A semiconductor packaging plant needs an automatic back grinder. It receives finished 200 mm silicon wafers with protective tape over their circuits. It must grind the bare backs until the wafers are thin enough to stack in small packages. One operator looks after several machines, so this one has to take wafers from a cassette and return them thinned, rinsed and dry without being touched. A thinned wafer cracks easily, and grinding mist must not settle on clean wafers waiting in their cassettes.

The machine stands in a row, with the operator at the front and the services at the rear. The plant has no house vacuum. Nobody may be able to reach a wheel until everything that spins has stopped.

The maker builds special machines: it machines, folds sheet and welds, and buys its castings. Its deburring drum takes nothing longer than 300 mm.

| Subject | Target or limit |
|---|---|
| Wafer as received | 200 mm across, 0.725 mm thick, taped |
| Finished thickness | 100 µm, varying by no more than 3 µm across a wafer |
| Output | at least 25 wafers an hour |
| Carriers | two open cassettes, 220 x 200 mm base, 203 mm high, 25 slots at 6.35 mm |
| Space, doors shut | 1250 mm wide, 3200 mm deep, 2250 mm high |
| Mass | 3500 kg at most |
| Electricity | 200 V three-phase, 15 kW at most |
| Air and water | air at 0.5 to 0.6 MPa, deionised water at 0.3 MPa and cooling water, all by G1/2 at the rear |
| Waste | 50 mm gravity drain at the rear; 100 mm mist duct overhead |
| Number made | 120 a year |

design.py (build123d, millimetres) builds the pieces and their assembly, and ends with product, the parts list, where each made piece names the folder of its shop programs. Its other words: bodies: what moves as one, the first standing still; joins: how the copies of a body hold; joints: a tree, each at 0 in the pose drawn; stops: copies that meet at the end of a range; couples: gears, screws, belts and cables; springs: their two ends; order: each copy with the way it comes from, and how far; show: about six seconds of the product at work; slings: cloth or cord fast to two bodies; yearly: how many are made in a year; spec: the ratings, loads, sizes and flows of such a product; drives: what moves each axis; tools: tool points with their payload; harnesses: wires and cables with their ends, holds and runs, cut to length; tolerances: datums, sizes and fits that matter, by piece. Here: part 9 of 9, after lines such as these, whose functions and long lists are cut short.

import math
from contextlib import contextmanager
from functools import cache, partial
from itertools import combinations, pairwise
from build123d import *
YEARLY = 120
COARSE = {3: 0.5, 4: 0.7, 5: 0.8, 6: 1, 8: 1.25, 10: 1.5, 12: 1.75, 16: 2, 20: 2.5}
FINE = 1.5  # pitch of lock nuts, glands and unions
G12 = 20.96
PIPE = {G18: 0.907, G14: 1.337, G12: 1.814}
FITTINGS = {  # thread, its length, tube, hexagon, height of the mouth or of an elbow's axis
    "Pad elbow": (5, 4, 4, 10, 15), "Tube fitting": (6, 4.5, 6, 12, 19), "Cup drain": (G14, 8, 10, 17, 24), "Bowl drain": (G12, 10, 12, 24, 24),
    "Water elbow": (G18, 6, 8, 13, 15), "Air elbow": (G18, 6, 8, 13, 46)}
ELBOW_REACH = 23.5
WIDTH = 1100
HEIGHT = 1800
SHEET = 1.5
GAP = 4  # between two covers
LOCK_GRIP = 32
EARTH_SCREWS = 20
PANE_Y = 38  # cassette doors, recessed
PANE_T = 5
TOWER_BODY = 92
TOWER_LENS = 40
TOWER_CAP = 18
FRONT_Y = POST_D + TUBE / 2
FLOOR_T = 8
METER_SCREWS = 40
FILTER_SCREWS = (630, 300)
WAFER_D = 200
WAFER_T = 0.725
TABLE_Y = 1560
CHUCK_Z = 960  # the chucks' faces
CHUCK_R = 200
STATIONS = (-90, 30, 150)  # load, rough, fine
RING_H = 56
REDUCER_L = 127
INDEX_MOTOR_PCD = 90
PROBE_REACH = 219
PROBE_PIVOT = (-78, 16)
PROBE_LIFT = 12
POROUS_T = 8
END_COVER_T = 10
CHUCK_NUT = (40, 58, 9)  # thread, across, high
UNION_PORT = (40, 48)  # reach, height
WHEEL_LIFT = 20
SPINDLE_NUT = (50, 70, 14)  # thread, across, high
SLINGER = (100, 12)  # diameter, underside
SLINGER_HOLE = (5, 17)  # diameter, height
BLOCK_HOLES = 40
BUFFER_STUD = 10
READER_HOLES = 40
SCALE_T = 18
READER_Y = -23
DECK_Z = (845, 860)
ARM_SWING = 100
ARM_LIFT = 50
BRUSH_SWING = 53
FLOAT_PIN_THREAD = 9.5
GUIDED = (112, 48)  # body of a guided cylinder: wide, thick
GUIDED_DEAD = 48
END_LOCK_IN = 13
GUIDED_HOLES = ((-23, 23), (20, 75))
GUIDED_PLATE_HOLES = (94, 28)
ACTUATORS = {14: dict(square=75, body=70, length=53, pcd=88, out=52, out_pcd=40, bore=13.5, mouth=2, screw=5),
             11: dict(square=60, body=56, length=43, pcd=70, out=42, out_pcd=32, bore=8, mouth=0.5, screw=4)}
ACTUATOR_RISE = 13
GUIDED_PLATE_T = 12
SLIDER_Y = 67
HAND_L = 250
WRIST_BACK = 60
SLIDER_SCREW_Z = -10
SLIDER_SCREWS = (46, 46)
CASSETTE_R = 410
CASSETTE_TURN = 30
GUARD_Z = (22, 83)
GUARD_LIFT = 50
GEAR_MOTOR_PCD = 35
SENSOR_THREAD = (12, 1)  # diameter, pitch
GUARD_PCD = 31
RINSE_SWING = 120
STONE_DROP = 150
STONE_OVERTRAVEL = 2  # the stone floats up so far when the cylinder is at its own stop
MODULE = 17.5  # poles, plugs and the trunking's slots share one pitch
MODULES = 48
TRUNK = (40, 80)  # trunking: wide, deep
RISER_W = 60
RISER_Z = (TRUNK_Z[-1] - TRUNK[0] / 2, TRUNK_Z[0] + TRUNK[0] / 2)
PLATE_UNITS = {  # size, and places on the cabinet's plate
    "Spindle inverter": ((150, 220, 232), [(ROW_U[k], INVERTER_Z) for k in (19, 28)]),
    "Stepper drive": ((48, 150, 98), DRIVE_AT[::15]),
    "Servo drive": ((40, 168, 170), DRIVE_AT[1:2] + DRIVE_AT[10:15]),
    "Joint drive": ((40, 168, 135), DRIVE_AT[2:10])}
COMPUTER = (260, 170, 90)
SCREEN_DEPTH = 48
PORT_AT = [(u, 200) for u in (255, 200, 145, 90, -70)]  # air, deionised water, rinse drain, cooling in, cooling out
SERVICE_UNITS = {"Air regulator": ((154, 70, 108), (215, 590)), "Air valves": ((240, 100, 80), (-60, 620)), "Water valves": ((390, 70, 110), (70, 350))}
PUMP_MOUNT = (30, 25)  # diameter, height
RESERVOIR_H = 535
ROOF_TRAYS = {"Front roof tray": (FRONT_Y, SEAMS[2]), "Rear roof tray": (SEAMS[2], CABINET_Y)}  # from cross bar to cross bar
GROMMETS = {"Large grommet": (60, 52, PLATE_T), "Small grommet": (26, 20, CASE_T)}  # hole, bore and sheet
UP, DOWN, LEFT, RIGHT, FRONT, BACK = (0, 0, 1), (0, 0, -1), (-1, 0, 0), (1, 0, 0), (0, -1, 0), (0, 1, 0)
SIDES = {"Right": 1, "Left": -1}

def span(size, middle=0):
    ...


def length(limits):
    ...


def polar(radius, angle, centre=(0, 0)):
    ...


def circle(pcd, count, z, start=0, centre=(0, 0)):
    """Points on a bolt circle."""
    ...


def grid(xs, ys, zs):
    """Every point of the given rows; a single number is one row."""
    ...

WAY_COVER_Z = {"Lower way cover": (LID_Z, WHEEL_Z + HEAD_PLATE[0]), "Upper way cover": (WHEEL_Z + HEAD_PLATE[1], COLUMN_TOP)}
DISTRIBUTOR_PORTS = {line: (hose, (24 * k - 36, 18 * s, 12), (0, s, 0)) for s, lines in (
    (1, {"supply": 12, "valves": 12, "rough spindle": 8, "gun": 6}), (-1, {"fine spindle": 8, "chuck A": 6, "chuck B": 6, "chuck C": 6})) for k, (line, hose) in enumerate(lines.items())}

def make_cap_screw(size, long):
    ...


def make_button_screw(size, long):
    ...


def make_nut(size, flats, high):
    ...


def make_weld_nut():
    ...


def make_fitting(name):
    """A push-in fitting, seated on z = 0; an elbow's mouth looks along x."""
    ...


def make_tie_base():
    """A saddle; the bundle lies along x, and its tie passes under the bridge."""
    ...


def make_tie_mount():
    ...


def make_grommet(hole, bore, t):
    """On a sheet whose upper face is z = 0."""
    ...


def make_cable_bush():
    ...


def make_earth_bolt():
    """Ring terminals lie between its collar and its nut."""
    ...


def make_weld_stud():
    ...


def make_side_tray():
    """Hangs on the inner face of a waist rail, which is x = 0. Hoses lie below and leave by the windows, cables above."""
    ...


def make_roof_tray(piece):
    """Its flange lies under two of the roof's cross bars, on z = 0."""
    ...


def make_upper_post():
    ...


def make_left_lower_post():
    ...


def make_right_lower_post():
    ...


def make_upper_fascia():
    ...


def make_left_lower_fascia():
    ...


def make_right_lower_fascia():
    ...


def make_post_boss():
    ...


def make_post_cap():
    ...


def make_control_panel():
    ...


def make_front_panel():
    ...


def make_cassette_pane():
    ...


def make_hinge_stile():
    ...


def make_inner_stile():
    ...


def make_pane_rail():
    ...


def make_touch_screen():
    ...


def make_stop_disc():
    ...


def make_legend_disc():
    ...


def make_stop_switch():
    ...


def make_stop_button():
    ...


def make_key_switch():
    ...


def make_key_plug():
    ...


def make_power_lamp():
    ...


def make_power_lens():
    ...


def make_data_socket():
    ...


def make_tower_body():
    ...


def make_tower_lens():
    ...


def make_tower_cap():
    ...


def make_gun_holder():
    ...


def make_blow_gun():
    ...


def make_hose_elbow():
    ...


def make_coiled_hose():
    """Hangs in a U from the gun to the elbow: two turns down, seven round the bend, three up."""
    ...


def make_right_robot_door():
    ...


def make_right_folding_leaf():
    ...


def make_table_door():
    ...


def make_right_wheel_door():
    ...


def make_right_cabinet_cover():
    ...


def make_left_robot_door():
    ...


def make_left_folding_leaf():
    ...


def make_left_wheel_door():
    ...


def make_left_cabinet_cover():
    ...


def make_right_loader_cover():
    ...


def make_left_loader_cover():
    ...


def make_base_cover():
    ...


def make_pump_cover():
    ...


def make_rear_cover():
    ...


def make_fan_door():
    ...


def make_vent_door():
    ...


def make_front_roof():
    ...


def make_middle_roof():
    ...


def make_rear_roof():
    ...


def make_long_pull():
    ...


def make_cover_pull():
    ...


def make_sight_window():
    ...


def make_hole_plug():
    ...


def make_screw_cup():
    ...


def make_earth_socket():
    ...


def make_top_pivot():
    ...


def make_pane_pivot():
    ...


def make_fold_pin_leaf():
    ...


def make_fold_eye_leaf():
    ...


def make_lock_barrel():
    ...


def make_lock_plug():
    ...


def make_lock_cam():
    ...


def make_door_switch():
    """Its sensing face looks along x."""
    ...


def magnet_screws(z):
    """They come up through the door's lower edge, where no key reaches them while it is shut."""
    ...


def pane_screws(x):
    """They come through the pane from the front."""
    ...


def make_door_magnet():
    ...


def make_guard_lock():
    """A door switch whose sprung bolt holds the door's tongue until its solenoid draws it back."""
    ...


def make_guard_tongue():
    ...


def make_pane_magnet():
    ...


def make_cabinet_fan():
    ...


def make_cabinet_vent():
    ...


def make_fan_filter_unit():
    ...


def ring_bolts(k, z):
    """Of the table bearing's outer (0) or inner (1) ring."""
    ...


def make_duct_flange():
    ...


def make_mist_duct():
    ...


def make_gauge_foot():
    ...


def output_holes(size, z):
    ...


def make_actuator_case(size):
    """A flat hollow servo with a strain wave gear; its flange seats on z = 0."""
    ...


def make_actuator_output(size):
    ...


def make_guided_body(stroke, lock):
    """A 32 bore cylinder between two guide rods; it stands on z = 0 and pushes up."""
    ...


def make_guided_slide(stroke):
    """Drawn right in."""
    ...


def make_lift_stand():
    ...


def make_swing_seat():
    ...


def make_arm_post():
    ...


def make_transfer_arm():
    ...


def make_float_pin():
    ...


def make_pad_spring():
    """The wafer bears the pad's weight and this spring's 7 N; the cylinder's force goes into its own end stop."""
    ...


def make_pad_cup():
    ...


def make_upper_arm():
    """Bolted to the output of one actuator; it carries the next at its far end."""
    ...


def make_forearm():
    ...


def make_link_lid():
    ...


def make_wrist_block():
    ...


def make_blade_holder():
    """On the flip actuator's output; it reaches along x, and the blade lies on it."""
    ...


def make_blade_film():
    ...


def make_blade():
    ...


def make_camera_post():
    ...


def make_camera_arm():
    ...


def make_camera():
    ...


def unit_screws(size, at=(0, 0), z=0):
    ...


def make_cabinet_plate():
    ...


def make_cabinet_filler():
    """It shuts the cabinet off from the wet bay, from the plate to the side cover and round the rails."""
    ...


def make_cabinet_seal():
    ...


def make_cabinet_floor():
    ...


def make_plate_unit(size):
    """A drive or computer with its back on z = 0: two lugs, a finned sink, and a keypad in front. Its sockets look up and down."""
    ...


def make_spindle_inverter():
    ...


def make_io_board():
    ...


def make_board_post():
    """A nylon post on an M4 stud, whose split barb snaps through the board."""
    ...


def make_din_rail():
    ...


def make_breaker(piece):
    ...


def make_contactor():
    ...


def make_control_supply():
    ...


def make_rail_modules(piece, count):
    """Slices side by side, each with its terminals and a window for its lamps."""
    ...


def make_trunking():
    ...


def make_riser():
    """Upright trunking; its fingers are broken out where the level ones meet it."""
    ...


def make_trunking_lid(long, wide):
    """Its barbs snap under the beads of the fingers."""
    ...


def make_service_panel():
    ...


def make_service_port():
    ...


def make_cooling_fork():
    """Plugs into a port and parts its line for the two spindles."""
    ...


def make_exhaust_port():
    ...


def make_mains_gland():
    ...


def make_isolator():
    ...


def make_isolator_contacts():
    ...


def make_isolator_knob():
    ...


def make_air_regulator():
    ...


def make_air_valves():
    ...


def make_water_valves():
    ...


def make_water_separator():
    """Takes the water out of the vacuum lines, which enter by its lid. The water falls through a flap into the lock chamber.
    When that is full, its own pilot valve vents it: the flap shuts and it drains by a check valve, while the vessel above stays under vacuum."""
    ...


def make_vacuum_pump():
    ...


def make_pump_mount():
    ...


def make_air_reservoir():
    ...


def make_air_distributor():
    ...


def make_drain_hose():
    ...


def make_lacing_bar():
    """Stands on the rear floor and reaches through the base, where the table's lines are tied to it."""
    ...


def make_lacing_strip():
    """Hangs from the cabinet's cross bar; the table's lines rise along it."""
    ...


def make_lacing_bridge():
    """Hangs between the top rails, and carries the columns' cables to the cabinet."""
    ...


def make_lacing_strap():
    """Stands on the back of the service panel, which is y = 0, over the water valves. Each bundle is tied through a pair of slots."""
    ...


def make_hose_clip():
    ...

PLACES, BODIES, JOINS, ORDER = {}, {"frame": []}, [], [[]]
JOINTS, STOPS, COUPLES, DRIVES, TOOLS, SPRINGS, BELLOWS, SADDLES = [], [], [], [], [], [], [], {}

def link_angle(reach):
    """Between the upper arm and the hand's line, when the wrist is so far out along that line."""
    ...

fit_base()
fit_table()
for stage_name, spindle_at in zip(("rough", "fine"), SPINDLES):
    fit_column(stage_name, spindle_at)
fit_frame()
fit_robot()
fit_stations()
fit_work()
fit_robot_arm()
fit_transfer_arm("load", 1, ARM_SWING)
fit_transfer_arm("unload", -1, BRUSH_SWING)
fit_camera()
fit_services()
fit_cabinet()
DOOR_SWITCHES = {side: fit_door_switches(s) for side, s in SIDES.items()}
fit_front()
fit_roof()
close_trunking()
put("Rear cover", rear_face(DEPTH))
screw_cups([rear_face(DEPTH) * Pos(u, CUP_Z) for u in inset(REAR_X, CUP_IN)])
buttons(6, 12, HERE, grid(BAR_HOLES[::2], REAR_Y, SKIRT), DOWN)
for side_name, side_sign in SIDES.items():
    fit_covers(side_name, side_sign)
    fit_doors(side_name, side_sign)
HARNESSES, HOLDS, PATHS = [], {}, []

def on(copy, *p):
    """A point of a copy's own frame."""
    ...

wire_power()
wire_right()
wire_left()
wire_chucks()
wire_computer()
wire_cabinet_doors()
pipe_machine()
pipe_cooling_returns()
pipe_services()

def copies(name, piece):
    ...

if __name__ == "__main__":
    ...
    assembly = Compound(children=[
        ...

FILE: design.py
        *copies("Servo 14 case", make_actuator_case(14)),  # Servo 14 case
        *copies("Servo 14 output", make_actuator_output(14)),  # Servo 14 output
        *copies("Upper arm", make_upper_arm()),  # Upper arm
        *copies("Link lid", make_link_lid()),  # Link lid
        *copies("Forearm", make_forearm()),  # Forearm
        *copies("Wrist block", make_wrist_block()),  # Wrist block
        *copies("Blade holder", make_blade_holder()),  # Blade holder
        *copies("Blade", make_blade()),  # Blade
        *copies("Blade film", make_blade_film()),  # Blade film
        *copies("Lift stand", make_lift_stand()),  # Lift stand
        *copies("Arm cylinder", make_guided_body(ARM_LIFT, ARM_LIFT + GUIDED_DEAD - END_LOCK_IN)),  # Arm cylinder
        *copies("Arm slide", make_guided_slide(ARM_LIFT)),  # Arm slide
        *copies("Swing seat", make_swing_seat()),  # Swing seat
        *copies("Arm post", make_arm_post()),  # Arm post
        *copies("Pad cup", make_pad_cup()),  # Pad cup
        *copies("Pad spring", make_pad_spring()),  # Pad spring
        *copies("Float pin", make_float_pin()),  # Float pin
        *copies("Transfer arm", make_transfer_arm()),  # Transfer arm
        *copies("Camera post", make_camera_post()),  # Camera post
        *copies("Camera arm", make_camera_arm()),  # Camera arm
        *copies("Camera", make_camera()),  # Camera
        *copies("Vacuum pump", make_vacuum_pump()),  # Vacuum pump
        *copies("Pump mount", make_pump_mount()),  # Pump mount
        *copies("Air reservoir", make_air_reservoir()),  # Air reservoir
        *copies("Water separator", make_water_separator()),  # Water separator
        *copies("Drain hose", make_drain_hose()),  # Drain hose
        *copies("Hose clip", make_hose_clip()),  # Hose clip
        *copies("Service panel", make_service_panel()),  # Service panel
        *copies("Service port", make_service_port()),  # Service port
        *copies("Port nut", make_nut(27, 32, 6)),  # Port nut
        *copies("Mains gland", make_mains_gland()),  # Mains gland
        *copies("Gland nut", make_nut(32, 38, 6)),  # Gland nut
        *copies("Isolator", make_isolator()),  # Isolator
        *copies("Isolator knob", make_isolator_knob()),  # Isolator knob
        *copies("Control nut", make_nut(22, 27, 6)),  # Control nut
        *copies("Isolator contacts", make_isolator_contacts()),  # Isolator contacts
        *copies("Air regulator", make_air_regulator()),  # Air regulator
        *copies("Air valves", make_air_valves()),  # Air valves
        *copies("Water valves", make_water_valves()),  # Water valves
        *copies("Cabinet floor", make_cabinet_floor()),  # Cabinet floor
        *copies("Cabinet plate", make_cabinet_plate()),  # Cabinet plate
        *copies("Cabinet filler", make_cabinet_filler()),  # Cabinet filler
        *copies("Cabinet seal", make_cabinet_seal()),  # Cabinet seal
        *copies("Din rail", make_din_rail()),  # Din rail
        *copies("Trunking", make_trunking()),  # Trunking
        *copies("Spindle inverter", make_spindle_inverter()),  # Spindle inverter
        *copies("Servo drive", make_plate_unit(PLATE_UNITS["Servo drive"][0])),  # Servo drive
        *copies("Stepper drive", make_plate_unit(PLATE_UNITS["Stepper drive"][0])),  # Stepper drive
        *copies("Joint drive", make_plate_unit(PLATE_UNITS["Joint drive"][0])),  # Joint drive
        *copies("Computer", make_plate_unit(COMPUTER)),  # Computer
        *copies("Main breaker", make_breaker("Main breaker")),  # Main breaker
        *copies("Large grommet", make_grommet(*GROMMETS["Large grommet"])),  # Large grommet
        *copies("Small grommet", make_grommet(*GROMMETS["Small grommet"])),  # Small grommet
        *copies("Trunking lid", make_trunking_lid(MODULES * MODULE, TRUNK[0])),  # Trunking lid
        *copies("Riser lid", make_trunking_lid(length(RISER_Z), RISER_W)),  # Riser lid
        *copies("Controller", make_rail_modules("Controller", 6)),  # Controller
        *copies("Safety relay", make_rail_modules("Safety relay", 3)),  # Safety relay
        *copies("Control supply", make_control_supply()),  # Control supply
        *copies("Terminal row", make_rail_modules("Terminal row", 10)),  # Terminal row
        *copies("Contactor", make_contactor()),  # Contactor
        *copies("Branch breaker", make_breaker("Branch breaker")),  # Branch breaker
        *copies("Duct flange", make_duct_flange()),  # Duct flange
        *copies("Mist duct", make_mist_duct()),  # Mist duct
        *copies("Control panel", make_control_panel()),  # Control panel
        *copies("Weld stud", make_weld_stud()),  # Weld stud
        *copies("Weld nut", make_weld_nut()),  # Weld nut
        *copies("Touch screen", make_touch_screen()),  # Touch screen
        *copies("Screen nut", make_nut(5, 8, 4.7)),  # Screen nut
        *copies("Stop disc", make_stop_disc()),  # Stop disc
        *copies("Legend disc", make_legend_disc()),  # Legend disc
        *copies("Stop button", make_stop_button()),  # Stop button
        *copies("Stop switch", make_stop_switch()),  # Stop switch
        *copies("Key plug", make_key_plug()),  # Key plug
        *copies("Key switch", make_key_switch()),  # Key switch
        *copies("Data socket", make_data_socket()),  # Data socket
        *copies("Power lamp", make_power_lamp()),  # Power lamp
        *copies("Power lens", make_power_lens()),  # Power lens
        *copies("Lamp nut", make_nut(16, 19, 4)),  # Lamp nut
        *copies("Front panel", make_front_panel()),  # Front panel
        *copies("Door switch", make_door_switch()),  # Door switch
        *copies("Guard lock", make_guard_lock()),  # Guard lock
        *copies("Cassette pane", make_cassette_pane()),  # Cassette pane
        *copies("Hinge stile", make_hinge_stile()),  # Hinge stile
        *copies("Pane rail", make_pane_rail()),  # Pane rail
        *copies("Inner stile", make_inner_stile()),  # Inner stile
        *copies("Pane magnet", make_pane_magnet()),  # Pane magnet
        *copies("Pane pivot", make_pane_pivot()),  # Pane pivot
        *copies("Right lower post", make_right_lower_post()),  # Right lower post
        *copies("Post boss", make_post_boss()),  # Post boss
        *copies("Right lower fascia", make_right_lower_fascia()),  # Right lower fascia
        *copies("Gun holder", make_gun_holder()),  # Gun holder
        *copies("Hose elbow", make_hose_elbow()),  # Hose elbow
        *copies("Elbow nut", make_nut(14, 17, 4)),  # Elbow nut
        *copies("Upper post", make_upper_post()),  # Upper post
        *copies("Upper fascia", make_upper_fascia()),  # Upper fascia
        *copies("Post cap", make_post_cap()),  # Post cap
        *copies("Left lower post", make_left_lower_post()),  # Left lower post
        *copies("Left lower fascia", make_left_lower_fascia()),  # Left lower fascia
        *copies("Blow gun", make_blow_gun()),  # Blow gun
        *copies("Coiled hose", make_coiled_hose()),  # Coiled hose
        *copies("Front roof", make_front_roof()),  # Front roof
        *copies("Fan filter unit", make_fan_filter_unit()),  # Fan filter unit
        *copies("Middle roof", make_middle_roof()),  # Middle roof
        *copies("Rear roof", make_rear_roof()),  # Rear roof
        *copies("Tower body", make_tower_body()),  # Tower body
        *copies("Green lens", make_tower_lens()),  # Green lens
        *copies("Amber lens", make_tower_lens()),  # Amber lens
        *copies("Red lens", make_tower_lens()),  # Red lens
        *copies("Tower cap", make_tower_cap()),  # Tower cap
        *copies("Tower nut", make_nut(20, 24, 6)),  # Tower nut
        *copies("Rear cover", make_rear_cover()),  # Rear cover
        *copies("Screw cup", make_screw_cup()),  # Screw cup
        *copies("Cover screw", make_cap_screw(6, 12)),  # Cover screw
        *copies("Right loader cover", make_right_loader_cover()),  # Right loader cover
        *copies("Cover pull", make_cover_pull()),  # Cover pull
        *copies("Sight window", make_sight_window()),  # Sight window
        *copies("Hole plug", make_hole_plug()),  # Hole plug
        *copies("Base cover", make_base_cover()),  # Base cover
        *copies("Pump cover", make_pump_cover()),  # Pump cover
        *copies("Right cabinet cover", make_right_cabinet_cover()),  # Right cabinet cover
        *copies("Earth socket", make_earth_socket()),  # Earth socket
        *copies("Right wheel door", make_right_wheel_door()),  # Right wheel door
        *copies("Door magnet", make_door_magnet()),  # Door magnet
        *copies("Guard tongue", make_guard_tongue()),  # Guard tongue
        *copies("Lock plug", make_lock_plug()),  # Lock plug
        *copies("Lock barrel", make_lock_barrel()),  # Lock barrel
        *copies("Lock nut", make_nut(19, 22, 3)),  # Lock nut
        *copies("Lock cam", make_lock_cam()),  # Lock cam
        *copies("Top pivot", make_top_pivot()),  # Top pivot
        *copies("Table door", make_table_door()),  # Table door
        *copies("Fold pin leaf", make_fold_pin_leaf()),  # Fold pin leaf
        *copies("Fold eye leaf", make_fold_eye_leaf()),  # Fold eye leaf
        *copies("Right folding leaf", make_right_folding_leaf()),  # Right folding leaf
        *copies("Long pull", make_long_pull()),  # Long pull
        *copies("Right robot door", make_right_robot_door()),  # Right robot door
        *copies("Fan door", make_fan_door()),  # Fan door
        *copies("Cabinet fan", make_cabinet_fan()),  # Cabinet fan
        *copies("Left loader cover", make_left_loader_cover()),  # Left loader cover
        *copies("Left cabinet cover", make_left_cabinet_cover()),  # Left cabinet cover
        *copies("Left wheel door", make_left_wheel_door()),  # Left wheel door
        *copies("Left folding leaf", make_left_folding_leaf()),  # Left folding leaf
        *copies("Left robot door", make_left_robot_door()),  # Left robot door
        *copies("Vent door", make_vent_door()),  # Vent door
        *copies("Cabinet vent", make_cabinet_vent()),  # Cabinet vent
        *copies("Gauge foot", make_gauge_foot()),  # Gauge foot
        *copies("Pad elbow", make_fitting("Pad elbow")),  # Pad elbow
        *copies("Cable bush", make_cable_bush()),  # Cable bush
        *copies("Tie mount", make_tie_mount()),  # Tie mount
        *copies("Side tray", make_side_tray()),  # Side tray
        *copies("Front roof tray", make_roof_tray("Front roof tray")),  # Front roof tray
        *copies("Rear roof tray", make_roof_tray("Rear roof tray")),  # Rear roof tray
        *copies("Earth bolt", make_earth_bolt()),  # Earth bolt
        *copies("Air distributor", make_air_distributor()),  # Air distributor
        *copies("Lacing bar", make_lacing_bar()),  # Lacing bar
        *copies("Lacing strip", make_lacing_strip()),  # Lacing strip
        *copies("Lacing bridge", make_lacing_bridge()),  # Lacing bridge
        *copies("Lacing strap", make_lacing_strap()),  # Lacing strap
        *copies("Exhaust port", make_exhaust_port()),  # Exhaust port
        *copies("Riser", make_riser()),  # Riser
        *copies("Board post", make_board_post()),  # Board post
        *copies("IO board", make_io_board()),  # IO board
        *copies("Cooling fork", make_cooling_fork()),  # Cooling fork
        *copies("Tie base", make_tie_base()),  # Tie base
        *copies("Button screw M4x8", make_button_screw(4, 8)),  # Button screw M4x8
        *copies("Button screw M4x12", make_button_screw(4, 12)),  # Button screw M4x12
        *copies("Button screw M5x10", make_button_screw(5, 10)),  # Button screw M5x10
        *copies("Button screw M6x12", make_button_screw(6, 12)),  # Button screw M6x12
        *copies("Cap screw M3x8", make_cap_screw(3, 8)),  # Cap screw M3x8
        *copies("Cap screw M4x12", make_cap_screw(4, 12)),  # Cap screw M4x12
        *copies("Cap screw M4x16", make_cap_screw(4, 16)),  # Cap screw M4x16
        *copies("Cap screw M4x25", make_cap_screw(4, 25)),  # Cap screw M4x25
        *copies("Cap screw M5x16", make_cap_screw(5, 16)),  # Cap screw M5x16
        *copies("Cap screw M5x20", make_cap_screw(5, 20)),  # Cap screw M5x20
        *copies("Cap screw M5x25", make_cap_screw(5, 25)),  # Cap screw M5x25
        *copies("Cap screw M5x45", make_cap_screw(5, 45)),  # Cap screw M5x45
        *copies("Cap screw M5x70", make_cap_screw(5, 70)),  # Cap screw M5x70
        *copies("Cap screw M6x12", make_cap_screw(6, 12)),  # Cap screw M6x12
        *copies("Cap screw M6x16", make_cap_screw(6, 16)),  # Cap screw M6x16
        *copies("Cap screw M6x20", make_cap_screw(6, 20)),  # Cap screw M6x20
        *copies("Cap screw M6x25", make_cap_screw(6, 25)),  # Cap screw M6x25
        *copies("Cap screw M6x55", make_cap_screw(6, 55)),  # Cap screw M6x55
        *copies("Cap screw M6x80", make_cap_screw(6, 80)),  # Cap screw M6x80
        *copies("Cap screw M8x20", make_cap_screw(8, 20)),  # Cap screw M8x20
        *copies("Cap screw M8x25", make_cap_screw(8, 25)),  # Cap screw M8x25
        *copies("Cap screw M8x30", make_cap_screw(8, 30)),  # Cap screw M8x30
        *copies("Cap screw M8x35", make_cap_screw(8, 35)),  # Cap screw M8x35
        *copies("Cap screw M8x40", make_cap_screw(8, 40)),  # Cap screw M8x40
        *copies("Cap screw M8x50", make_cap_screw(8, 50)),  # Cap screw M8x50
        *copies("Cap screw M10x30", make_cap_screw(10, 30)),  # Cap screw M10x30
        *copies("Cap screw M10x35", make_cap_screw(10, 35)),  # Cap screw M10x35
        *copies("Cap screw M12x60", make_cap_screw(12, 60)),  # Cap screw M12x60
        *copies("Cap screw M16x70", make_cap_screw(16, 70)),  # Cap screw M16x70
        *copies("Sealing screw M4x12", make_cap_screw(4, 12)),  # Sealing screw M4x12
        *copies("Sealing screw M8x30", make_cap_screw(8, 30)),  # Sealing screw M8x30
        *copies("Sealing screw M12x60", make_cap_screw(12, 60)),  # Sealing screw M12x60
    ])


# ---------------------------------------------------------------- Pieces and product

def made(material, finish, *names, **more):
    return {name: {"folder": name.lower().replace(" ", "_"), "material": material, "finish": finish, **more} for name in names}


def bought(what, material, *parts):
    """A unit as sold; each of its parts is (name, finish, grams) and may add its threads."""
    return {name: {"bought": what, "material": material, "finish": finish, "grams": grams, **({"threads": threads[0]} if threads else {})} for name, finish, grams, *threads in parts}


def tapped(d, depth, places, along=DOWN, pitch=None, male=False):
    return [{"male": male, "d": d, "pitch": pitch or COARSE[d], "from": list(p), "to": [a + depth * b for a, b in zip(p, along)]} for p in places]


def threaded(d, pitch, zs, male=True):
    return tapped(d, length(zs), [(0, 0, min(zs))], UP, pitch, male)


def panel_nut(name, d, pitch, high, grams):
    return bought(f"panel nut M{d} x {pitch}", "brass", (name, "nickel", grams, threaded(d, pitch, (0, high), False)))


def sealing_screw(size, long, grams):
    return bought(f"sealing socket cap screw M{size} x {long}, with an EPDM O-ring in its head's underside", "stainless steel 316",
                  (f"Sealing screw M{size}x{long}", "stainless steel", grams, threaded(size, COARSE[size], (-long, 0))))


def push_in(name, port, grams):
    thread, long, hose, *_ = FITTINGS[name]
    what = f"stainless push-in {'swivel elbow' if 'elbow' in name else 'connector'} {port} with seal, for tube {hose}" + (", long" if name == "Air elbow" else "")
    return bought(what, "stainless steel 316", (name, "stainless steel", grams, threaded(thread, {**COARSE, **PIPE}[thread], (-long, 0))))


def guided_cylinder(what, name, stroke, grams):
    return bought(what, "aluminium and steel",
                  (name + " cylinder", "aluminium", grams[0], tapped(6, 12, grid(GUIDED_HOLES[0], -GUIDED[1] / 2, GUIDED_HOLES[1]), BACK)),
                  (name + " slide", "chrome", grams[1], tapped(6, 10, grid(span(GUIDED_PLATE_HOLES[0]), span(GUIDED_PLATE_HOLES[1]), stroke + GUIDED_DEAD + GUIDED_PLATE_T))))


PALE, DARK, IRON, BLACK = "#d9dde1 paint", "#4d565f paint", "#aeb4b8 paint", "black plastic"
PIECES = {
    **made("cast iron GJL-300", IRON, "Base", "Column", "Head"),
    **made("cast iron GJL-300", "nickel", "Index table"),
    **made("steel C45", "blackened steel", "Centre shaft", "Nut bracket", "Feed plate", "Stop bridge", "Drive plate"),
    **made("stainless steel 440C", "ground steel", "Spindle shaft", "Chuck shaft", "Thrust disc", "Chuck hub"),
    **made("bronze CuSn12", "bronze", "Spindle sleeve", "Chuck sleeve"),
    **made("stainless steel 304", "stainless steel", "Spindle housing", "Nose cover", "Wheel mount", "Chuck base", "Cooling sleeve", "Motor jacket", "Gauge post", "Divider", "Case floor",
           "Case collar", "Case front wall", "Case rear wall", "Case lid", "Drain spigot", "Duct flange", "Mist duct", "Rinse hub", "Rinse pipe", "Link lid", "Service panel",
           "Chuck housing", "Tilt plate", "Baffle", "Gauge hatch", "Wheel hatch", "Gauge foot", "Drip tray", "Tray end", "Splash collar", "Brush jet", "Stone jet", "Lacing strap"),
    **made("polyimide film", "#b8741a plastic", "Blade film"),
    **made("stainless steel 304", "stainless steel", "Pad spring"),
    **made("stainless steel 17-4PH", "stainless steel", "Tilt screw"),
    **made("ceramic Al2O3", "#efe9dc ceramic", "Chuck frame", "Blade"),
    **made("ceramic Al2O3", "#6f6a63 ceramic", "Porous plate", "Porous pad"),  # the porous grade
    **made("aluminium 6061-T6", "anodised aluminium", "Toothed ring", "Wheel ring", "Splash skirt", "Spindle cap", "Chuck cover", "Motor stand", "Reader bracket", "Lift stand", "Swing seat", "Arm post",
           "Transfer arm", "Pad cup", "Lift bracket", "Lift tube", "Upper arm", "Wrist block", "Blade holder", "Cassette stage", "Centring table", "Camera post",
           "Camera arm", "Spin table", "Guard ring", "Scrub holder", "Stone hub", "Stone carrier", "Cleaner plate", "Cleaner arm", "Hinge stile", "Inner stile", "Pane rail", "Gun holder", "Limit bracket", "Deck"),
    **made("aluminium 6061-T6", "anodised aluminium", "Forearm", folder="upper_arm"),
    **made("aluminium 6061-T6", DARK, "Post cap"),
    **made("PVC", "grey plastic", "Spinner bowl", "Brush cup"),
    **made("acrylic", "clear", "Splash guard"),
    **made("acrylic", "#f3f5f8 plastic", "Upper fascia", "Left lower fascia", "Right lower fascia"),
    **made("PC ESD", "#82878e plastic", "Cassette pane"),
    **made("mild steel S235", DARK, "Front upright", "Rear upright", "Side sill", "Waist rail", "Top rail", "Lower stud", "Upper stud", "Bridge post", "Cross bar", "Door bar",
           "Rear rail", "Foot block", "Foot sleeve", "Meter tab", "Lacing strip", "Lacing bridge"),
    **made("mild steel S235", IRON, "Front floor", "Rear floor", "Robot foot", "Robot post", "Post boss"),
    **made("mild steel S235", "zinc steel", "Torque arm", "Lacing bar"),
    **made("galvanised steel DX51D", "zinc steel", "Cabinet plate", "Cabinet filler", "Cabinet floor", "Side tray", *ROOF_TRAYS),
    **made("FR4", "green plastic", "IO board"),
    # The skin's sheets are too large to tumble: all their cut edges are deburred by brush, 0.2 to 0.5, before they are folded and coated.
    **made("steel DC01", DARK, "Control panel", "Upper post", "Table door", *[f"{side} {leaf}" for side in SIDES for leaf in ("robot door", "folding leaf", "wheel door")]),
    **made("steel DC01", PALE, "Front panel", "Base cover", "Pump cover", "Rear cover", "Fan door", "Vent door", "Front roof", "Middle roof", "Rear roof",
           *[f"{side} {cover}" for side in SIDES for cover in ("lower post", "loader cover", "cabinet cover")]),

    # Screws in what turns, slides or shakes (spindles, chucks, table, feeds, robot, arms, pump) get medium threadlocker; the wheels' screws are torqued dry.
    **{name: {"bought": f"{standard} {name.split()[-1]}", "finish": "stainless steel"}
       for kind, standard in (("Cap screw", "ISO4762"), ("Button screw", "ISO7380")) for name in PLACES if name.startswith(kind)},
    **bought("rotary shaft lip seal 14 x 30 x 7, stainless spring", "rubber FKM", ("Spin shaft seal", "black rubber", 6)),
    **bought("rotary shaft lip seal 8 x 22 x 7, stainless spring", "rubber FKM", ("Brush shaft seal", "black rubber", 4)),
    **sealing_screw(4, 12, 2), **sealing_screw(8, 30, 18), **sealing_screw(12, 60, 67),
    "Cover screw": {"bought": "ISO4762 M6x12", "finish": "blackened steel"},
    "Set screw": {"bought": "ISO4026 M4x8", "finish": "stainless steel"},
    "Mount nut": {"bought": "ISO4032 M20"},
    "Foot nut": {"bought": "ISO4035 M16"},
    "Screen nut": {"bought": "ISO4032 M5"},
    "Housing seal": {"bought": "ORING 170x4", "material": "rubber EPDM"},
    "Bore seal": {"bought": "ORING 10x2", "material": "rubber EPDM"},
    "Spin seal": {"bought": "ORING 14x1.5", "material": "rubber EPDM"},
    "Dowel": {"bought": "ISO2338 10x60"},
    "Jacket seal": {"bought": "ORING 135x3", "material": "rubber EPDM"},
    **bought("hexagon weld nut M5, DIN 929", "stainless steel 304", ("Weld nut", "stainless steel", 2, threaded(5, 0.8, (0, 4), False))),
    **bought("closed-cell EPDM foam tape 12 x 3, self-adhesive, 1.8 m", "foam", ("Lid gasket", "black rubber", 12)),

    **bought("push-on edge seal with stainless clip core and 13 mm lip, for 2 mm sheet, 382 long", "rubber EPDM", ("Curtain", "black rubber", 40)),
    **bought("push-on edge seal with stainless clip core and 9 mm lip, for 3 mm sheet, 929 long", "rubber EPDM", ("Cabinet seal", "black rubber", 90)),
    **bought("knurled thumb screw M5 x 6, DIN 464", "stainless steel 304", ("Thumb screw", "stainless steel", 15, threaded(5, COARSE[5], (-6, 0)))),
    **bought("optical level switch M12 x 1 with flange seal, 24 V", "PSU", ("Level switch", BLACK, 10, threaded(*SENSOR_THREAD, (-12, 0)))),
    **bought("optical leak sensor 24 V 0.4 W, in a self-adhesive holder", "PVC", ("Leak sensor", "white plastic", 25)),
    **bought("urethane stop 16 x 20, 95 Shore A, on a steel stud M6", "steel and urethane", ("Buffer", "#b8741a plastic", 14, threaded(6, COARSE[6], (-BUFFER_STUD, 0)))),
    **bought("urethane stop 16, 95 Shore A, 127 long on its hexagon post, stud M6", "steel and urethane", ("Long buffer", "zinc steel", 135, threaded(6, COARSE[6], (-BUFFER_STUD, 0)))),
    **bought("shoulder screw 6 x 20 M5, ISO 7379", "stainless steel 304", ("Float pin", "stainless steel", 8, threaded(5, COARSE[5], (-FLOAT_PIN_THREAD, 0)))),
    **bought("weld stud M5 x 12, ISO 13918 PT", "mild steel", ("Weld stud", "copper", 2, threaded(5, 0.8, (2, 12)))),
    **panel_nut("Control nut", 22, 1.5, 6, 8), **panel_nut("Lamp nut", 16, 1, 4, 4), **panel_nut("Elbow nut", 14, 1, 4, 4), **panel_nut("Sensor nut", 12, 1, 4, 4),
    **bought("stainless panel nut M12 x 1", "stainless steel 316", ("Switch nut", "stainless steel", 4, threaded(12, 1, (0, 4), False))),
    **panel_nut("Lock nut", 19, 1, 3, 3), **panel_nut("Port nut", 27, 1.5, 6, 15), **panel_nut("Gland nut", 32, 1.5, 6, 20), **panel_nut("Tower nut", 20, 1.5, 6, 8),
    **bought("self-locking slotted nut M40 x 1.5, 58 x 9", "steel", ("Chuck nut", "blackened steel", 85, threaded(CHUCK_NUT[0], FINE, (0, CHUCK_NUT[2]), False))),
    **bought("self-locking slotted nut M50 x 1.5, 70 x 14, ground face", "steel", ("Spindle nut", "blackened steel", 195, threaded(SPINDLE_NUT[0], FINE, (0, SPINDLE_NUT[2]), False))),
    **push_in("Pad elbow", "M5", 8), **push_in("Tube fitting", "M6", 8), **push_in("Cup drain", "G1/4", 25), **push_in("Bowl drain", "G1/2", 60),
    **push_in("Water elbow", "G1/8", 20), **push_in("Air elbow", "G1/8", 45),
    **bought("screening cable gland M12 x 1.5, for 4 to 7", "brass", ("Gland M12", "nickel", 14, threaded(12, FINE, (-6, 0)))),
    **bought("screening cable gland M20 x 1.5, for 10 to 14", "brass", ("Gland M20", "nickel", 40, threaded(20, FINE, (-6, 0)))),

    **bought("machine mount 160, M20, 25 kN", "steel and rubber", ("Machine mount", "zinc steel", 3200, threaded(20, 2.5, (66, 170)))),
    **bought("flanged isolating bush 30 x 15, neck 18, 45 Shore A, bonded to a steel sleeve for M10", "rubber NR", ("Tie spacer", "black rubber", 20)),
    **bought("rubber mount 30 x 25, 45 Shore A, stud and thread M8", "rubber NR", ("Pump mount", "black rubber", 45, threaded(8, COARSE[8], (-FLOOR_T, 0)) + tapped(8, 11, [(0, 0, PUMP_MOUNT[1])]))),
    **bought("rubber dam profile 3 x 20, 3.9 m", "rubber EPDM", ("Front kerb", "black rubber", 270)),
    **bought("rubber dam profile 3 x 20, 2.8 m", "rubber EPDM", ("Rear kerb", "black rubber", 195)),
    **bought("stainless levelling foot 65, M16, 100 high", "stainless steel 304", ("Levelling foot", "chrome", 520, threaded(16, 2, (32, 100)))),
    **bought("crossed roller slewing bearing 572 x 716 x 56, sealed, preloaded", "bearing steel", ("Table bearing outer", "ground steel", 25000),
             ("Table bearing inner", "ground steel", 25000, tapped(12, 30, ring_bolts(1, RING_H)))),
    **bought("in-line planetary gearbox 90 square, 20 : 1, 130 N m, with clamp hub 19", "aluminium and steel", ("Reducer case", "aluminium", 3608, tapped(6, 14, circle(INDEX_MOTOR_PCD, 4, -REDUCER_L, 45), UP)),
             ("Reducer output", "steel", 290), ("Reducer input", "steel", 230)),
    **bought("AC servo motor 80 square with plain shaft 19, 0.75 kW, 3000 rpm, absolute encoder", "aluminium and steel", ("Index motor case", "black paint", 2088), ("Index motor shaft", "steel", 312)),
    **bought("timing pulley HTD 8M, 24 teeth, with keyed taper clamp bush 22", "steel", ("Index pulley", "blackened steel", 600)),
    **bought("carbon-cord timing belt HTD 8M, 30 wide, 800 long", "rubber", ("Index belt", "black rubber", 135)),
    **bought("rotary joint for air, water and vacuum, 4 passages, with slip ring for 12 power and 24 screened signal ways, and angle encoder 5 V", "aluminium and stainless steel",
             ("Joint body", "aluminium", 2300), ("Joint rotor", "stainless steel", 2100)),
    **bought("frameless torque motor 115 x 25 in a mounting ring 143, bore 72, 4.3 N m, 200 V winding", "steel and copper", ("Chuck stator", "copper", 1300), ("Chuck rotor", "steel", 367)),
    **bought("built-in spindle motor 120 x 80, 4.2 kW, 7000 rpm, 200 V, with thermistor", "steel and copper", ("Spindle stator", "copper", 6200), ("Spindle rotor", "steel", 1450)),
    **bought("magnetic encoder ring 60, bore 35, 8 wide", "steel", ("Encoder ring", "blackened steel", 110)),
    **bought("magnetic encoder reading head, 5 V", "aluminium", ("Encoder head", BLACK, 15)),
    **bought("rotary union for water and vacuum, M16 x 1.5 with face O-ring to push-in 8, pilot 30, leak port, 8000 rpm", "stainless steel", ("Union body", "aluminium", 260),
             ("Union rotor", "stainless steel", 170, threaded(16, 1.5, (-END_COVER_T - 12, -END_COVER_T)))),
    **bought("vitrified diamond rim 200 x 3, 18 segments, grit 600", "ceramic", ("Rough rim", "#55604f ceramic", 38)),
    **bought("vitrified diamond rim 200 x 3, 18 segments, grit 5000", "ceramic", ("Fine rim", "#b08a5a ceramic", 38)),
    **bought("two-probe thickness gauge with air lift actuator, 0.1 micron, IP67", "stainless steel", ("Gauge head", "stainless steel", 1100), ("Gauge probes", "stainless steel", 30)),
    **bought("profile rail and carriage 30, standard, 440 long, 38.7 kN", "bearing steel", ("Guide rail", "ground steel", 1970),
             ("Guide block", "ground steel", 880, tapped(8, 10, grid(span(BLOCK_HOLES), -45, span(BLOCK_HOLES)), BACK))),
    **bought("ground ball screw and nut 25 x 5, thread 300 long, preloaded, 16.9 kN", "bearing steel", ("Ball screw", "bright steel", 1250, threaded(20, 1, (40, 56))), ("Ball nut", "grey steel", 368)),
    **bought("flanged ball screw bearing unit, bore 20, pilot 57, with face-slotted lock nut M20 x 1", "steel", ("Screw support", "blackened steel", 641),
             ("Support inner", "steel", 123, threaded(20, 1, (12, 26), False))),
    **bought("bellows coupling 15 N m, 49 x 59, clamp hubs bored 17 and 14", "aluminium and stainless steel", ("Coupling", "aluminium", 215)),
    **bought("NEMA 34 stepper motor 86 x 80, 4.5 N m, with 24 V spring brake", "aluminium and steel", ("Feed motor case", "black paint", 2500), ("Feed motor shaft", "steel", 700)),
    **bought("inductive limit sensor M12 x 1, 40 long, range 4, 24 V, normally closed", "brass", ("Limit sensor", "nickel", 25, threaded(12, 1, (0, 35)))),
    **bought("capacitive sensor M12 x 1, 40 long, flush, range 4, 24 V", "brass", ("Cassette sensor", "nickel", 25, threaded(12, 1, (0, 35)))),
    **{name: {"bought": "bellows way cover 300 x 69, 5 folds, 19 to 174 long, self-adhesive flanges" + f" ({name.split()[0].lower()})", "material": "rubber coated fabric",
              "finish": "black rubber", "grams": 180, "flexible": True} for name in WAY_COVER_Z},
    **bought("sealed absolute linear scale with tapped head, 120 travel, 0.1 micron", "aluminium", ("Scale", "aluminium", 103),
             ("Scale reader", "black paint", 81, tapped(4, 16, grid(SCALE_T, READER_Y, span(READER_HOLES)), LEFT))),

    **bought("hollow servo actuator size 14, strain wave 100, 28 N m peak, 200 V", "aluminium and steel", ("Servo 14 case", "black paint", 950),
             ("Servo 14 output", "steel", 250, tapped(5, 10, output_holes(14, ACTUATOR_RISE)))),
    **bought("hollow servo actuator size 11 with rotary joint to push-in 4, strain wave 100, 11 N m peak, 200 V", "aluminium and stainless steel", ("Ported servo case", "black paint", 500),
             ("Ported servo output", "stainless steel", 140, tapped(4, 10, output_holes(11, ACTUATOR_RISE)))),
    **guided_cylinder("guided air cylinder 32 x 50 with end lock and reed switches", "Arm", ARM_LIFT, (1400, 750)),
    **guided_cylinder("guided air cylinder 32 x 150 with end lock and reed switches", "Cleaner", STONE_DROP, (2400, 1200)),
    **bought("compact air cylinder 20 x 50, long non-rotating rod, inside thread M6", "aluminium and steel", ("Guard cylinder", "aluminium", 210, tapped(5, 12, circle(GUARD_PCD, 2, 0, 45))),
             ("Guard rod", "chrome", 120, tapped(6, 12, [(0, 0, length(DECK_Z) + GUARD_Z[1])]))),
    **bought("ball screw linear actuator 86 wide, stroke 200, lead 10, 200 W servo with brake, two limit sensors", "steel", ("Lift actuator", "blackened steel", 6500),
             ("Lift slider", "ground steel", 1400, tapped(6, 10, grid(span(SLIDER_SCREWS[0]), SLIDER_Y, span(SLIDER_SCREWS[1], SLIDER_SCREW_Z)), BACK))),
    **bought("hollow-shaft AC servo motor 60 flange, 0.2 kW, 3000 rpm, with rotary vacuum joint to push-in 6", "aluminium and steel", ("Spin motor case", "black paint", 783), ("Spin motor shaft", "stainless steel", 200)),
    **bought("planetary gear motor 42, 24 V 20 W, 300 rpm, 0.5 N m", "steel", ("Gear motor case", "steel", 480, tapped(4, 8, circle(GEAR_MOTOR_PCD, 4, 0, 45))), ("Gear motor shaft", "stainless steel", 60)),
    **bought("PVA sponge disc brush 200 on a PVC back, with self-adhesive hook-and-loop pad", "PVC", ("Tape brush", "white plastic", 290)),
    **bought("alumina cleaning stone, ring 110 x 70 x 10", "ceramic", ("Chuck stone", "#d9c9a8 ceramic", 140)),
    **bought("two-fluid spray nozzle with compression clamp fitting 10", "PVDF", ("Rinse nozzle", "white plastic", 10)),
    **bought("USB camera with lens and ring light, 5 V 4 W", "aluminium", ("Camera", "black paint", 260, tapped(4, 8, grid(0, span(20), 0)))),
    **bought("open wafer cassette 200 mm, 25 slots", "PP", ("Cassette", "#3f6ea8 plastic", 750)),
    "Wafer": {"bought": "silicon wafer 200 x 0.725", "material": "silicon", "finish": "chrome", "grams": 53, "prop": True},

    **bought("open-frame touch screen 19 inch, USB-C, 20 V 30 W", "steel and glass",
             ("Touch screen", "#17191b plastic", 4200, tapped(4, 8, unit_screws(COMPUTER, z=-SCREEN_DEPTH), UP))),
    **bought("emergency stop button 22 mm, 40 mm head, 2 NC", "PA6", ("Stop switch", "#e9c53a plastic", 42, threaded(22, 1.5, (-20, 0))), ("Stop button", "#d8362f plastic", 14)),
    **bought("emergency stop backing disc 75", "PC", ("Stop disc", "#f0cd45 plastic", 7)),
    **bought("legend disc 50", "PC", ("Legend disc", "#3a4148 plastic", 3)),
    **bought("quarter-turn key switch 22 mm, key withdrawn, 2 NO", "PA6", ("Key switch", BLACK, 38, threaded(22, 1.5, (-20, 0))), ("Key plug", "nickel", 20)),
    **bought("pilot lamp 16 mm, green LED 24 V", "PC", ("Power lamp", BLACK, 10, threaded(16, 1, (-30, 0))), ("Power lens", "#2fc58a plastic", 2)),
    **bought("USB panel socket 22 mm", "PA6", ("Data socket", "#4d565f plastic", 20, threaded(22, 1.5, (-30, 0)))),
    **bought("light tower 40 mm, 3 segments, direct mount M20, LED 24 V 3 W, with buzzer", "PC", ("Tower body", "white plastic", 120, threaded(20, 1.5, (-50, 0))),
             ("Green lens", "#19c79a plastic", 40), ("Amber lens", "#f0a516 plastic", 40), ("Red lens", "#c8202f plastic", 40), ("Tower cap", "white plastic", 10)),
    **bought("pen blow gun with push-in clamp fitting 6", "acetal", ("Blow gun", BLACK, 45)),
    **bought("bulkhead push-in elbow 6 with clamp collet, M14 x 1", "PBT and brass", ("Hose elbow", BLACK, 25, threaded(14, 1, (-20, 0)))),
    **bought("coiled PU hose 6 x 4", "rubber PU", ("Coiled hose", "black rubber", 35)),
    **bought("snap-in flush pull 36 x 375", "ABS", ("Long pull", "#23282d plastic", 60)),
    **bought("snap-in recessed pull 135 x 80", "ABS", ("Cover pull", "#f3f5f8 plastic", 55)),
    **bought("snap-in smoked sight window 40 x 76", "PC", ("Sight window", BLACK, 9)),
    **bought("snap-in hole plug 18", "PA6", ("Hole plug", BLACK, 1)),
    **bought("recessed cup 36 for a cover screw M6", "PA6-GF30", ("Screw cup", BLACK, 9)),
    **bought("wrist strap socket 4 mm, flanged", "PA6 and brass", ("Earth socket", BLACK, 18, tapped(4, 8, grid(0, span(2 * EARTH_SCREWS), -SHEET)))),
    **bought("weld-on pivot hinge, pin 6", "mild steel", ("Bottom pivot", DARK, 15)),
    **bought("screw-on pivot hinge, pin 6, leaf 60", "stainless steel 304", ("Top pivot", "stainless steel", 21)),
    **bought("screw-on pivot hinge, pin 6, leaf 80", "stainless steel 304", ("Pane pivot", "stainless steel", 27)),
    **bought("weld-on piano hinge 36 x 800", "mild steel", ("Fold pin leaf", DARK, 240), ("Fold eye leaf", DARK, 200)),
    **bought("cam lock 19 x 30, cam 30, keyed alike", "zinc", ("Lock barrel", "chrome", 32, threaded(19, 1, (2 - LOCK_GRIP, 0))),
             ("Lock plug", "chrome", 30, threaded(4, 0.7, (-LOCK_GRIP - 1.8, 8 - LOCK_GRIP), False)), ("Lock cam", "zinc steel", 8)),
    **bought("coded safety door switch with magnetic catch, 30 N, 24 V, 2 channels, M8 socket", "PBT", ("Door switch", "#d8362f plastic", 60), ("Door magnet", BLACK, 30, tapped(4, 8, magnet_screws(GAP + SHEET), UP)),
             ("Pane magnet", "grey plastic", 40, tapped(4, 9, pane_screws(FRONT_Y - PANE_Y - PANE_T), LEFT))),
    **bought("coded safety guard lock with magnetic catch, locked by spring, freed by solenoid 24 V 5 W, 2 channels, M8 socket", "PBT", ("Guard lock", "#d8362f plastic", 110), ("Guard tongue", BLACK, 35, tapped(4, 8, magnet_screws(GAP + SHEET), UP))),
    **bought("snap-in cabinet filter fan, cut-out 223, 250 m3/h, 24 V 38 W", "ABS V0", ("Cabinet fan", "light grey plastic", 1700)),
    **bought("snap-in cabinet outlet filter, cut-out 223", "ABS V0", ("Cabinet vent", "light grey plastic", 450)),
    **bought("fan filter unit 600 x 400, HEPA, 200 V 60 W", "aluminium", ("Fan filter unit", "aluminium", 9000, tapped(6, 6, grid(span(FILTER_SCREWS[0]), span(FILTER_SCREWS[1]), 0)))),

    **bought("frequency inverter 5.5 kW, 200 V, 25 A, with two cooling fans", "aluminium and plastic", ("Spindle inverter", "dark grey plastic", 3600)),
    **bought("servo drive to 0.75 kW, 200 V", "aluminium and plastic", ("Servo drive", "light grey plastic", 1000)),
    **bought("microstepping drive 6 A, 200 V supply", "aluminium and plastic", ("Stepper drive", BLACK, 600)),
    **bought("servo drive 0.1 kW, 200 V", "aluminium and plastic", ("Joint drive", "light grey plastic", 800)),
    **bought("fanless industrial computer, 24 V 60 W", "aluminium", ("Computer", "aluminium", 3000)),
    **bought("rail earth leakage breaker 3-pole 40 A", "PA6-GF30 V0", ("Main breaker", BLACK, 660)),
    **bought("rail motion controller for 18 axes on a field bus, with 4 encoder inputs and 4 fused RS-485 ports, 24 V 12 W", "PC-ABS V0", ("Controller", "dark grey plastic", 520)),
    **bought("rail safety relay with 12 two-channel inputs, 5 contacts and 6 delayed unlock outputs, 24 V", "PC-ABS V0", ("Safety relay", "yellow plastic", 200)),
    **bought("rail power supply 24 V 20 A 480 W", "aluminium and plastic", ("Control supply", "aluminium", 1040)),
    **bought("row of three-level rail terminals with earth and fuse terminals", "PA6 V0", ("Terminal row", "grey plastic", 500)),
    **bought("contactor 3-pole 50 A, coil 24 V DC", "PA6-GF30 V0", ("Contactor", "light grey plastic", 850)),
    **bought("circuit breaker 3-pole, 6 to 25 A by its branch", "PA6-GF30 V0", ("Branch breaker", "light grey plastic", 204)),
    **bought("top-hat rail 35 x 7.5, 840 long", "steel", ("Din rail", "zinc steel", 280)),
    **bought("slotted trunking 40 x 80 with snap-on lid, 840 long", "PVC", ("Trunking", "grey plastic", 220), ("Trunking lid", "grey plastic", 85)),
    **bought("slotted trunking 60 x 80 with snap-on lid, 590 long", "PVC", ("Riser", "grey plastic", 190), ("Riser lid", "grey plastic", 85)),
    **bought("open grommet for a hole of 60 in 3 mm sheet", "rubber EPDM", ("Large grommet", "black rubber", 12)),
    **bought("open grommet for a hole of 26 in 2 mm sheet", "rubber EPDM", ("Small grommet", "black rubber", 4)),
    **bought("split strain relief bush 36 for a bundle of 16", "rubber EPDM", ("Cable bush", "black rubber", 13)),
    **bought("cable tie mount on a stud M6", "PA6", ("Tie mount", BLACK, 2, threaded(6, 1, (-6, 0)))),
    **bought("self-adhesive cable tie mount", "PA6", ("Tie base", BLACK, 1)),
    **bought("snap-in board post 25.4 on a stud M4", "PA6", ("Board post", "white plastic", 1, threaded(4, 0.7, (-6, 0)))),
    **bought("earth bolt M6 with collar and nut", "brass", ("Earth bolt", "brass", 12, threaded(6, 1, (-8, 0)))),
    **bought("push-in distributor on a stem G1/2, for tubes 2 x 12, 2 x 8 and 4 x 6", "PBT and brass", ("Air distributor", BLACK, 120, threaded(G12, PIPE[G12], (-12, 0)))),
    **bought("plug-in reducing Y, stem 12 for a collet clamp, to push-in 2 x 8", "PBT", ("Cooling fork", BLACK, 14)),
    **bought("bulkhead union M32 for tube 25", "PP", ("Exhaust port", "grey plastic", 25, threaded(32, 1.5, (-25, 0)))),
    **bought("rotary isolator 3-pole 63 A, 22 mm mount, contact block in an IP66 box with six glands and clamp collar", "PA6-GF30 V0", ("Isolator", "yellow plastic", 50, threaded(22, 1.5, (-22, 0))),
             ("Isolator knob", "#d8362f plastic", 25), ("Isolator contacts", "grey plastic", 420)),
    **bought("cable gland M32", "PA6", ("Mains gland", BLACK, 35, threaded(32, 1.5, (-14, 0)))),
    **bought("bulkhead union G1/2 to tube 12", "stainless steel 316", ("Service port", "stainless steel", 130, threaded(27, 1.5, (-25, 0)) + threaded(20.96, 1.814, (0, 14), False))),
    **{name: piece for unit, what, grams in (("Air regulator", "air filter-regulator and mist separator G1/2 with lockable shut-off valve, gauge, pressure switch and outlet check valve", 1400),
                                             ("Air valves", "valve terminal, 14 solenoid valves for air and vacuum, with throttles and a regulator plate, RS-485, 24 V", 1900),
                                             ("Water valves", "valve manifold, 17 solenoid valves for pure water, air and wet vacuum, with needle and check valves, RS-485, 24 V", 3600))
       for name, piece in bought(what, "aluminium and plastic", (unit, "light grey plastic", grams, tapped(6, 10, grid(span(SERVICE_UNITS[unit][0][0] - 14), 0, 0)))).items()},
    **bought("water-ring vacuum pump 25 m3/h, 200 V 750 W, with thermal protector", "cast iron and stainless steel", ("Vacuum pump", "#35608f paint", 22000)),
    **bought("self-draining vacuum water separator 2.5 L with lock chamber, pilot valve, drain check valve, level and vacuum switches 24 V", "stainless steel 304", ("Water separator", "stainless steel", 4400)),
    **bought("water flow meter with display and switch, 20 L/min, 24 V", "PPS", ("Flow meter", "light grey plastic", 140, tapped(4, 8, grid(0, span(METER_SCREWS), 0), UP))),
    **bought("air reservoir 10 L, 10 bar, with safety valve 7 bar and drain cock", "steel", ("Air reservoir", "#35608f paint", 6500, threaded(G12, PIPE[G12], (RESERVOIR_H - 14, RESERVOIR_H), False))),
    **bought("drain hose 50 bore", "rubber EPDM", ("Drain hose", "grey rubber", 950)),
    **bought("worm-drive hose clip 50 to 70", "stainless steel", ("Hose clip", "stainless steel", 30)),
}

REACH = link_angle(CASSETTE_R - HAND_L) - link_angle(-WRIST_BACK)  # the shoulder's turn that sends the blade into the cassette
GRIND = WAFER_T - WHEEL_LIFT
GAUGING, ON_RIM = (math.degrees(math.asin((PROBE_LIFT - high) / (PROBE_REACH + PROBE_PIVOT[0]))) for high in (WAFER_T, 0))
LANDED = CHUCK_Z + WAFER_T + ARM_LIFT - on("Pad cup-1", 0, 0, 0)[2]  # how far a pad floats up as it lies on a wafer

PASSAGES = [  # of the water: least bore, inlet and outlet
    *[(4, on(f"Union body-{3 + k}", UNION_PORT[0] - 3, 0, UNION_PORT[1]), on(f"Wheel mount-{k}", SLINGER[0] / 2 - 3, 0, SLINGER_HOLE[1])) for k in (1, 2)],
    *[(4, *(on(f"Water elbow-{k + n}", ELBOW_REACH - 3, 0, FITTINGS["Water elbow"][4]) for n in (0, 1))) for k in (1, 3)],
    *[(4, on(f"Union body-{k}", UNION_PORT[0] - 3, 0, UNION_PORT[1]), on(f"Chuck frame-{k}", 0, 0, -POROUS_T - 3)) for k in (1, 2, 3)],
    (2, on("Ported servo case-2", 0, 0, -ACTUATORS[11]["length"] - 11), on("Rinse nozzle-1", 0, 0, -13))]

# Supplies
#   200 V three-phase, 35 A, from the works: mains gland, isolator, main breaker 40 A, 16 mm2. Five branch breakers follow.
#   Branches 1 and 2 (25 A) feed the inverters and branch 3 (10 A) the row of axis drives, all through contactors 1 and 2 in series.
#   Branch 4 (10 A) feeds the fan filter unit and, by contactor 3, the vacuum pump; branch 5 (6 A) the control supply. These stay on at a stop.
#   24 V, 20 A, from the control supply, by the fused terminals of the row: controller, safety relay, computer and cabinet fan.
# Control
#   The controller runs the inverters and the sixteen drives over one field bus, and reads the scales, gauge heads and table angle itself.
#   It also has the leak sensors of the three pans and the water case's level switch; each of them shuts all water valves.
#   It feeds the two IO boards and the two valve banks, and talks to them over RS-485.
#   Each IO board has its side's limit sensors, cylinder switches, flow meters, cassette sensor, feed brake and gear motor;
#   the right one also the power key, the lamps and the robot's limit sensors, the left one the pressure switch, the separator's switches
#   and the pump's contactor. Both boards are the same, so the lamp tower's socket J5 stays free on the left one.
#   The stop button and the ten door switches go to the safety relay on two channels. It drops contactors 1 and 2, and cuts the power
#   of the brush's and the stone's gear motors, which the IO boards feed through its contacts.
#   The six side doors have guard locks, shut by springs. The relay frees them only when it has cut the gear motors and waited out their
#   run-down, and the controller reports on two channels that both wheels, the chucks, the spinner, the index table and the centring table
#   stand still. Without that report it first drops contactors 1 and 2, and then waits for the longest run-down of all.
#   The mode key goes to the controller alone. At service the drives run slowly, and the doors stay guarded.
#   The computer on the screen's back has the screen, camera and data socket on USB, and the controller on Ethernet.
product = {
    "name": "Automatic wafer back grinder, 200 mm",
    "yearly": YEARLY,
    "pieces": PIECES,
    "bodies": BODIES,
    "joins": JOINS,
    "joints": JOINTS,
    "stops": STOPS,
    "couples": COUPLES,
    "springs": SPRINGS,
    "slings": BELLOWS,
    "drives": DRIVES,
    "tools": TOOLS,
    "tolerances": {"together": [["Base", "Column"]]},
    "harnesses": HARNESSES,
    "order": ORDER[0],
    "show": [  # the doors stand open only to give a view inside; the real machine doesn't run like that in any mode
        {"move": {"mode key": 90, "right table lock": 90, "right wheel lock": 90}, "seconds": 0.2},
        {"move": dict.fromkeys(("right cassette door", "left cassette door", "right robot door", "right table door", "right wheel door"), 90), "seconds": 0.7},
        {"move": {"right table door": 110, "right wheel door": 110, "right folding leaf": 165,
                  "rough feed": GRIND, "fine feed": GRIND, "rough gauge": GAUGING, "fine gauge": GAUGING, "stone lift": -STONE_DROP, "stone float": STONE_OVERTRAVEL,
                  "rough gauge reference": ON_RIM, "fine gauge reference": ON_RIM,
                  "rough spindle": 720, "fine spindle": 720, "shoulder": REACH, "elbow": -2 * REACH, "wrist": REACH, "splash guard": GUARD_LIFT,
                  "rinse arm": RINSE_SWING, "unload lift": -ARM_LIFT, "unload pad": LANDED}, "seconds": 1},
        {"move": {"rough spindle": 2880, "fine spindle": 2880, "chuck A": 720, "chuck B": 720, "chuck C": 720, "chuck stone": 1080, "tape brush": 1080,
                  "spinner": 2160, "centring table": 360}, "seconds": 1, "steady": True},
        {"move": {"rough feed": 30, "fine feed": 30, "rough gauge": 0, "fine gauge": 0, "rough gauge reference": 0, "fine gauge reference": 0, "stone lift": 0, "stone float": 0, "shoulder": 0, "elbow": 0, "wrist": 0, "splash guard": 0,
                  "rinse arm": 0, "unload lift": 0, "unload pad": 0, "load lift": -ARM_LIFT, "load pad": LANDED}, "seconds": 1},
        {"move": {"unload swing": BRUSH_SWING - ARM_SWING, "load lift": 0, "load pad": 0, "robot lift": 90}, "seconds": 0.5},
        {"move": {"index": 120, "load swing": -ARM_SWING, "blade flip": 180, "shoulder": -2 * CASSETTE_TURN}, "seconds": 1},
        {"move": {"load lift": -ARM_LIFT, "load pad": LANDED}, "seconds": 0.5},
        {"move": {"load lift": 0, "load pad": 0}, "seconds": 0.5},
    ],
    "spec": {
        "size": [WIDTH, None, HEIGHT + TOWER_BODY + 3 * TOWER_LENS + TOWER_CAP],
        "grams": 3000000,
        "wafer": WAFER_D, "rpm": 7000, "volts": 200, "watts": 12000, "bar": 6, "range_c": [20, 30],
        "flows": [{"of": "water", "bar": 3, "bore": bore, "in": inlet, "out": outlet} for bore, inlet, outlet in PASSAGES],
        "meets": ["deionised water", "silicon slurry"],
        "wetted": [piece + "-1" for piece in ("Porous plate", "Chuck frame", "Chuck base", "Chuck shaft", "Spindle shaft", "Wheel mount", "Wheel ring", "Index table",
                                              "Case floor", "Case lid", "Spinner bowl", "Spin table", "Brush cup", "Rinse pipe")],
        "mates": [*[[f"Porous plate-{k}", "wafer chuck 200", [*polar(CHUCK_R, angle, (0, TABLE_Y)), CHUCK_Z], list(UP)] for k, angle in enumerate(STATIONS, 1)],
                  *[[f"Cassette-{k}", "wafer slots 200"] for k in (1, 2)], *[[f"Service port-{k}", "G1/2"] for k in range(1, len(PORT_AT) + 1)]],
    },
}
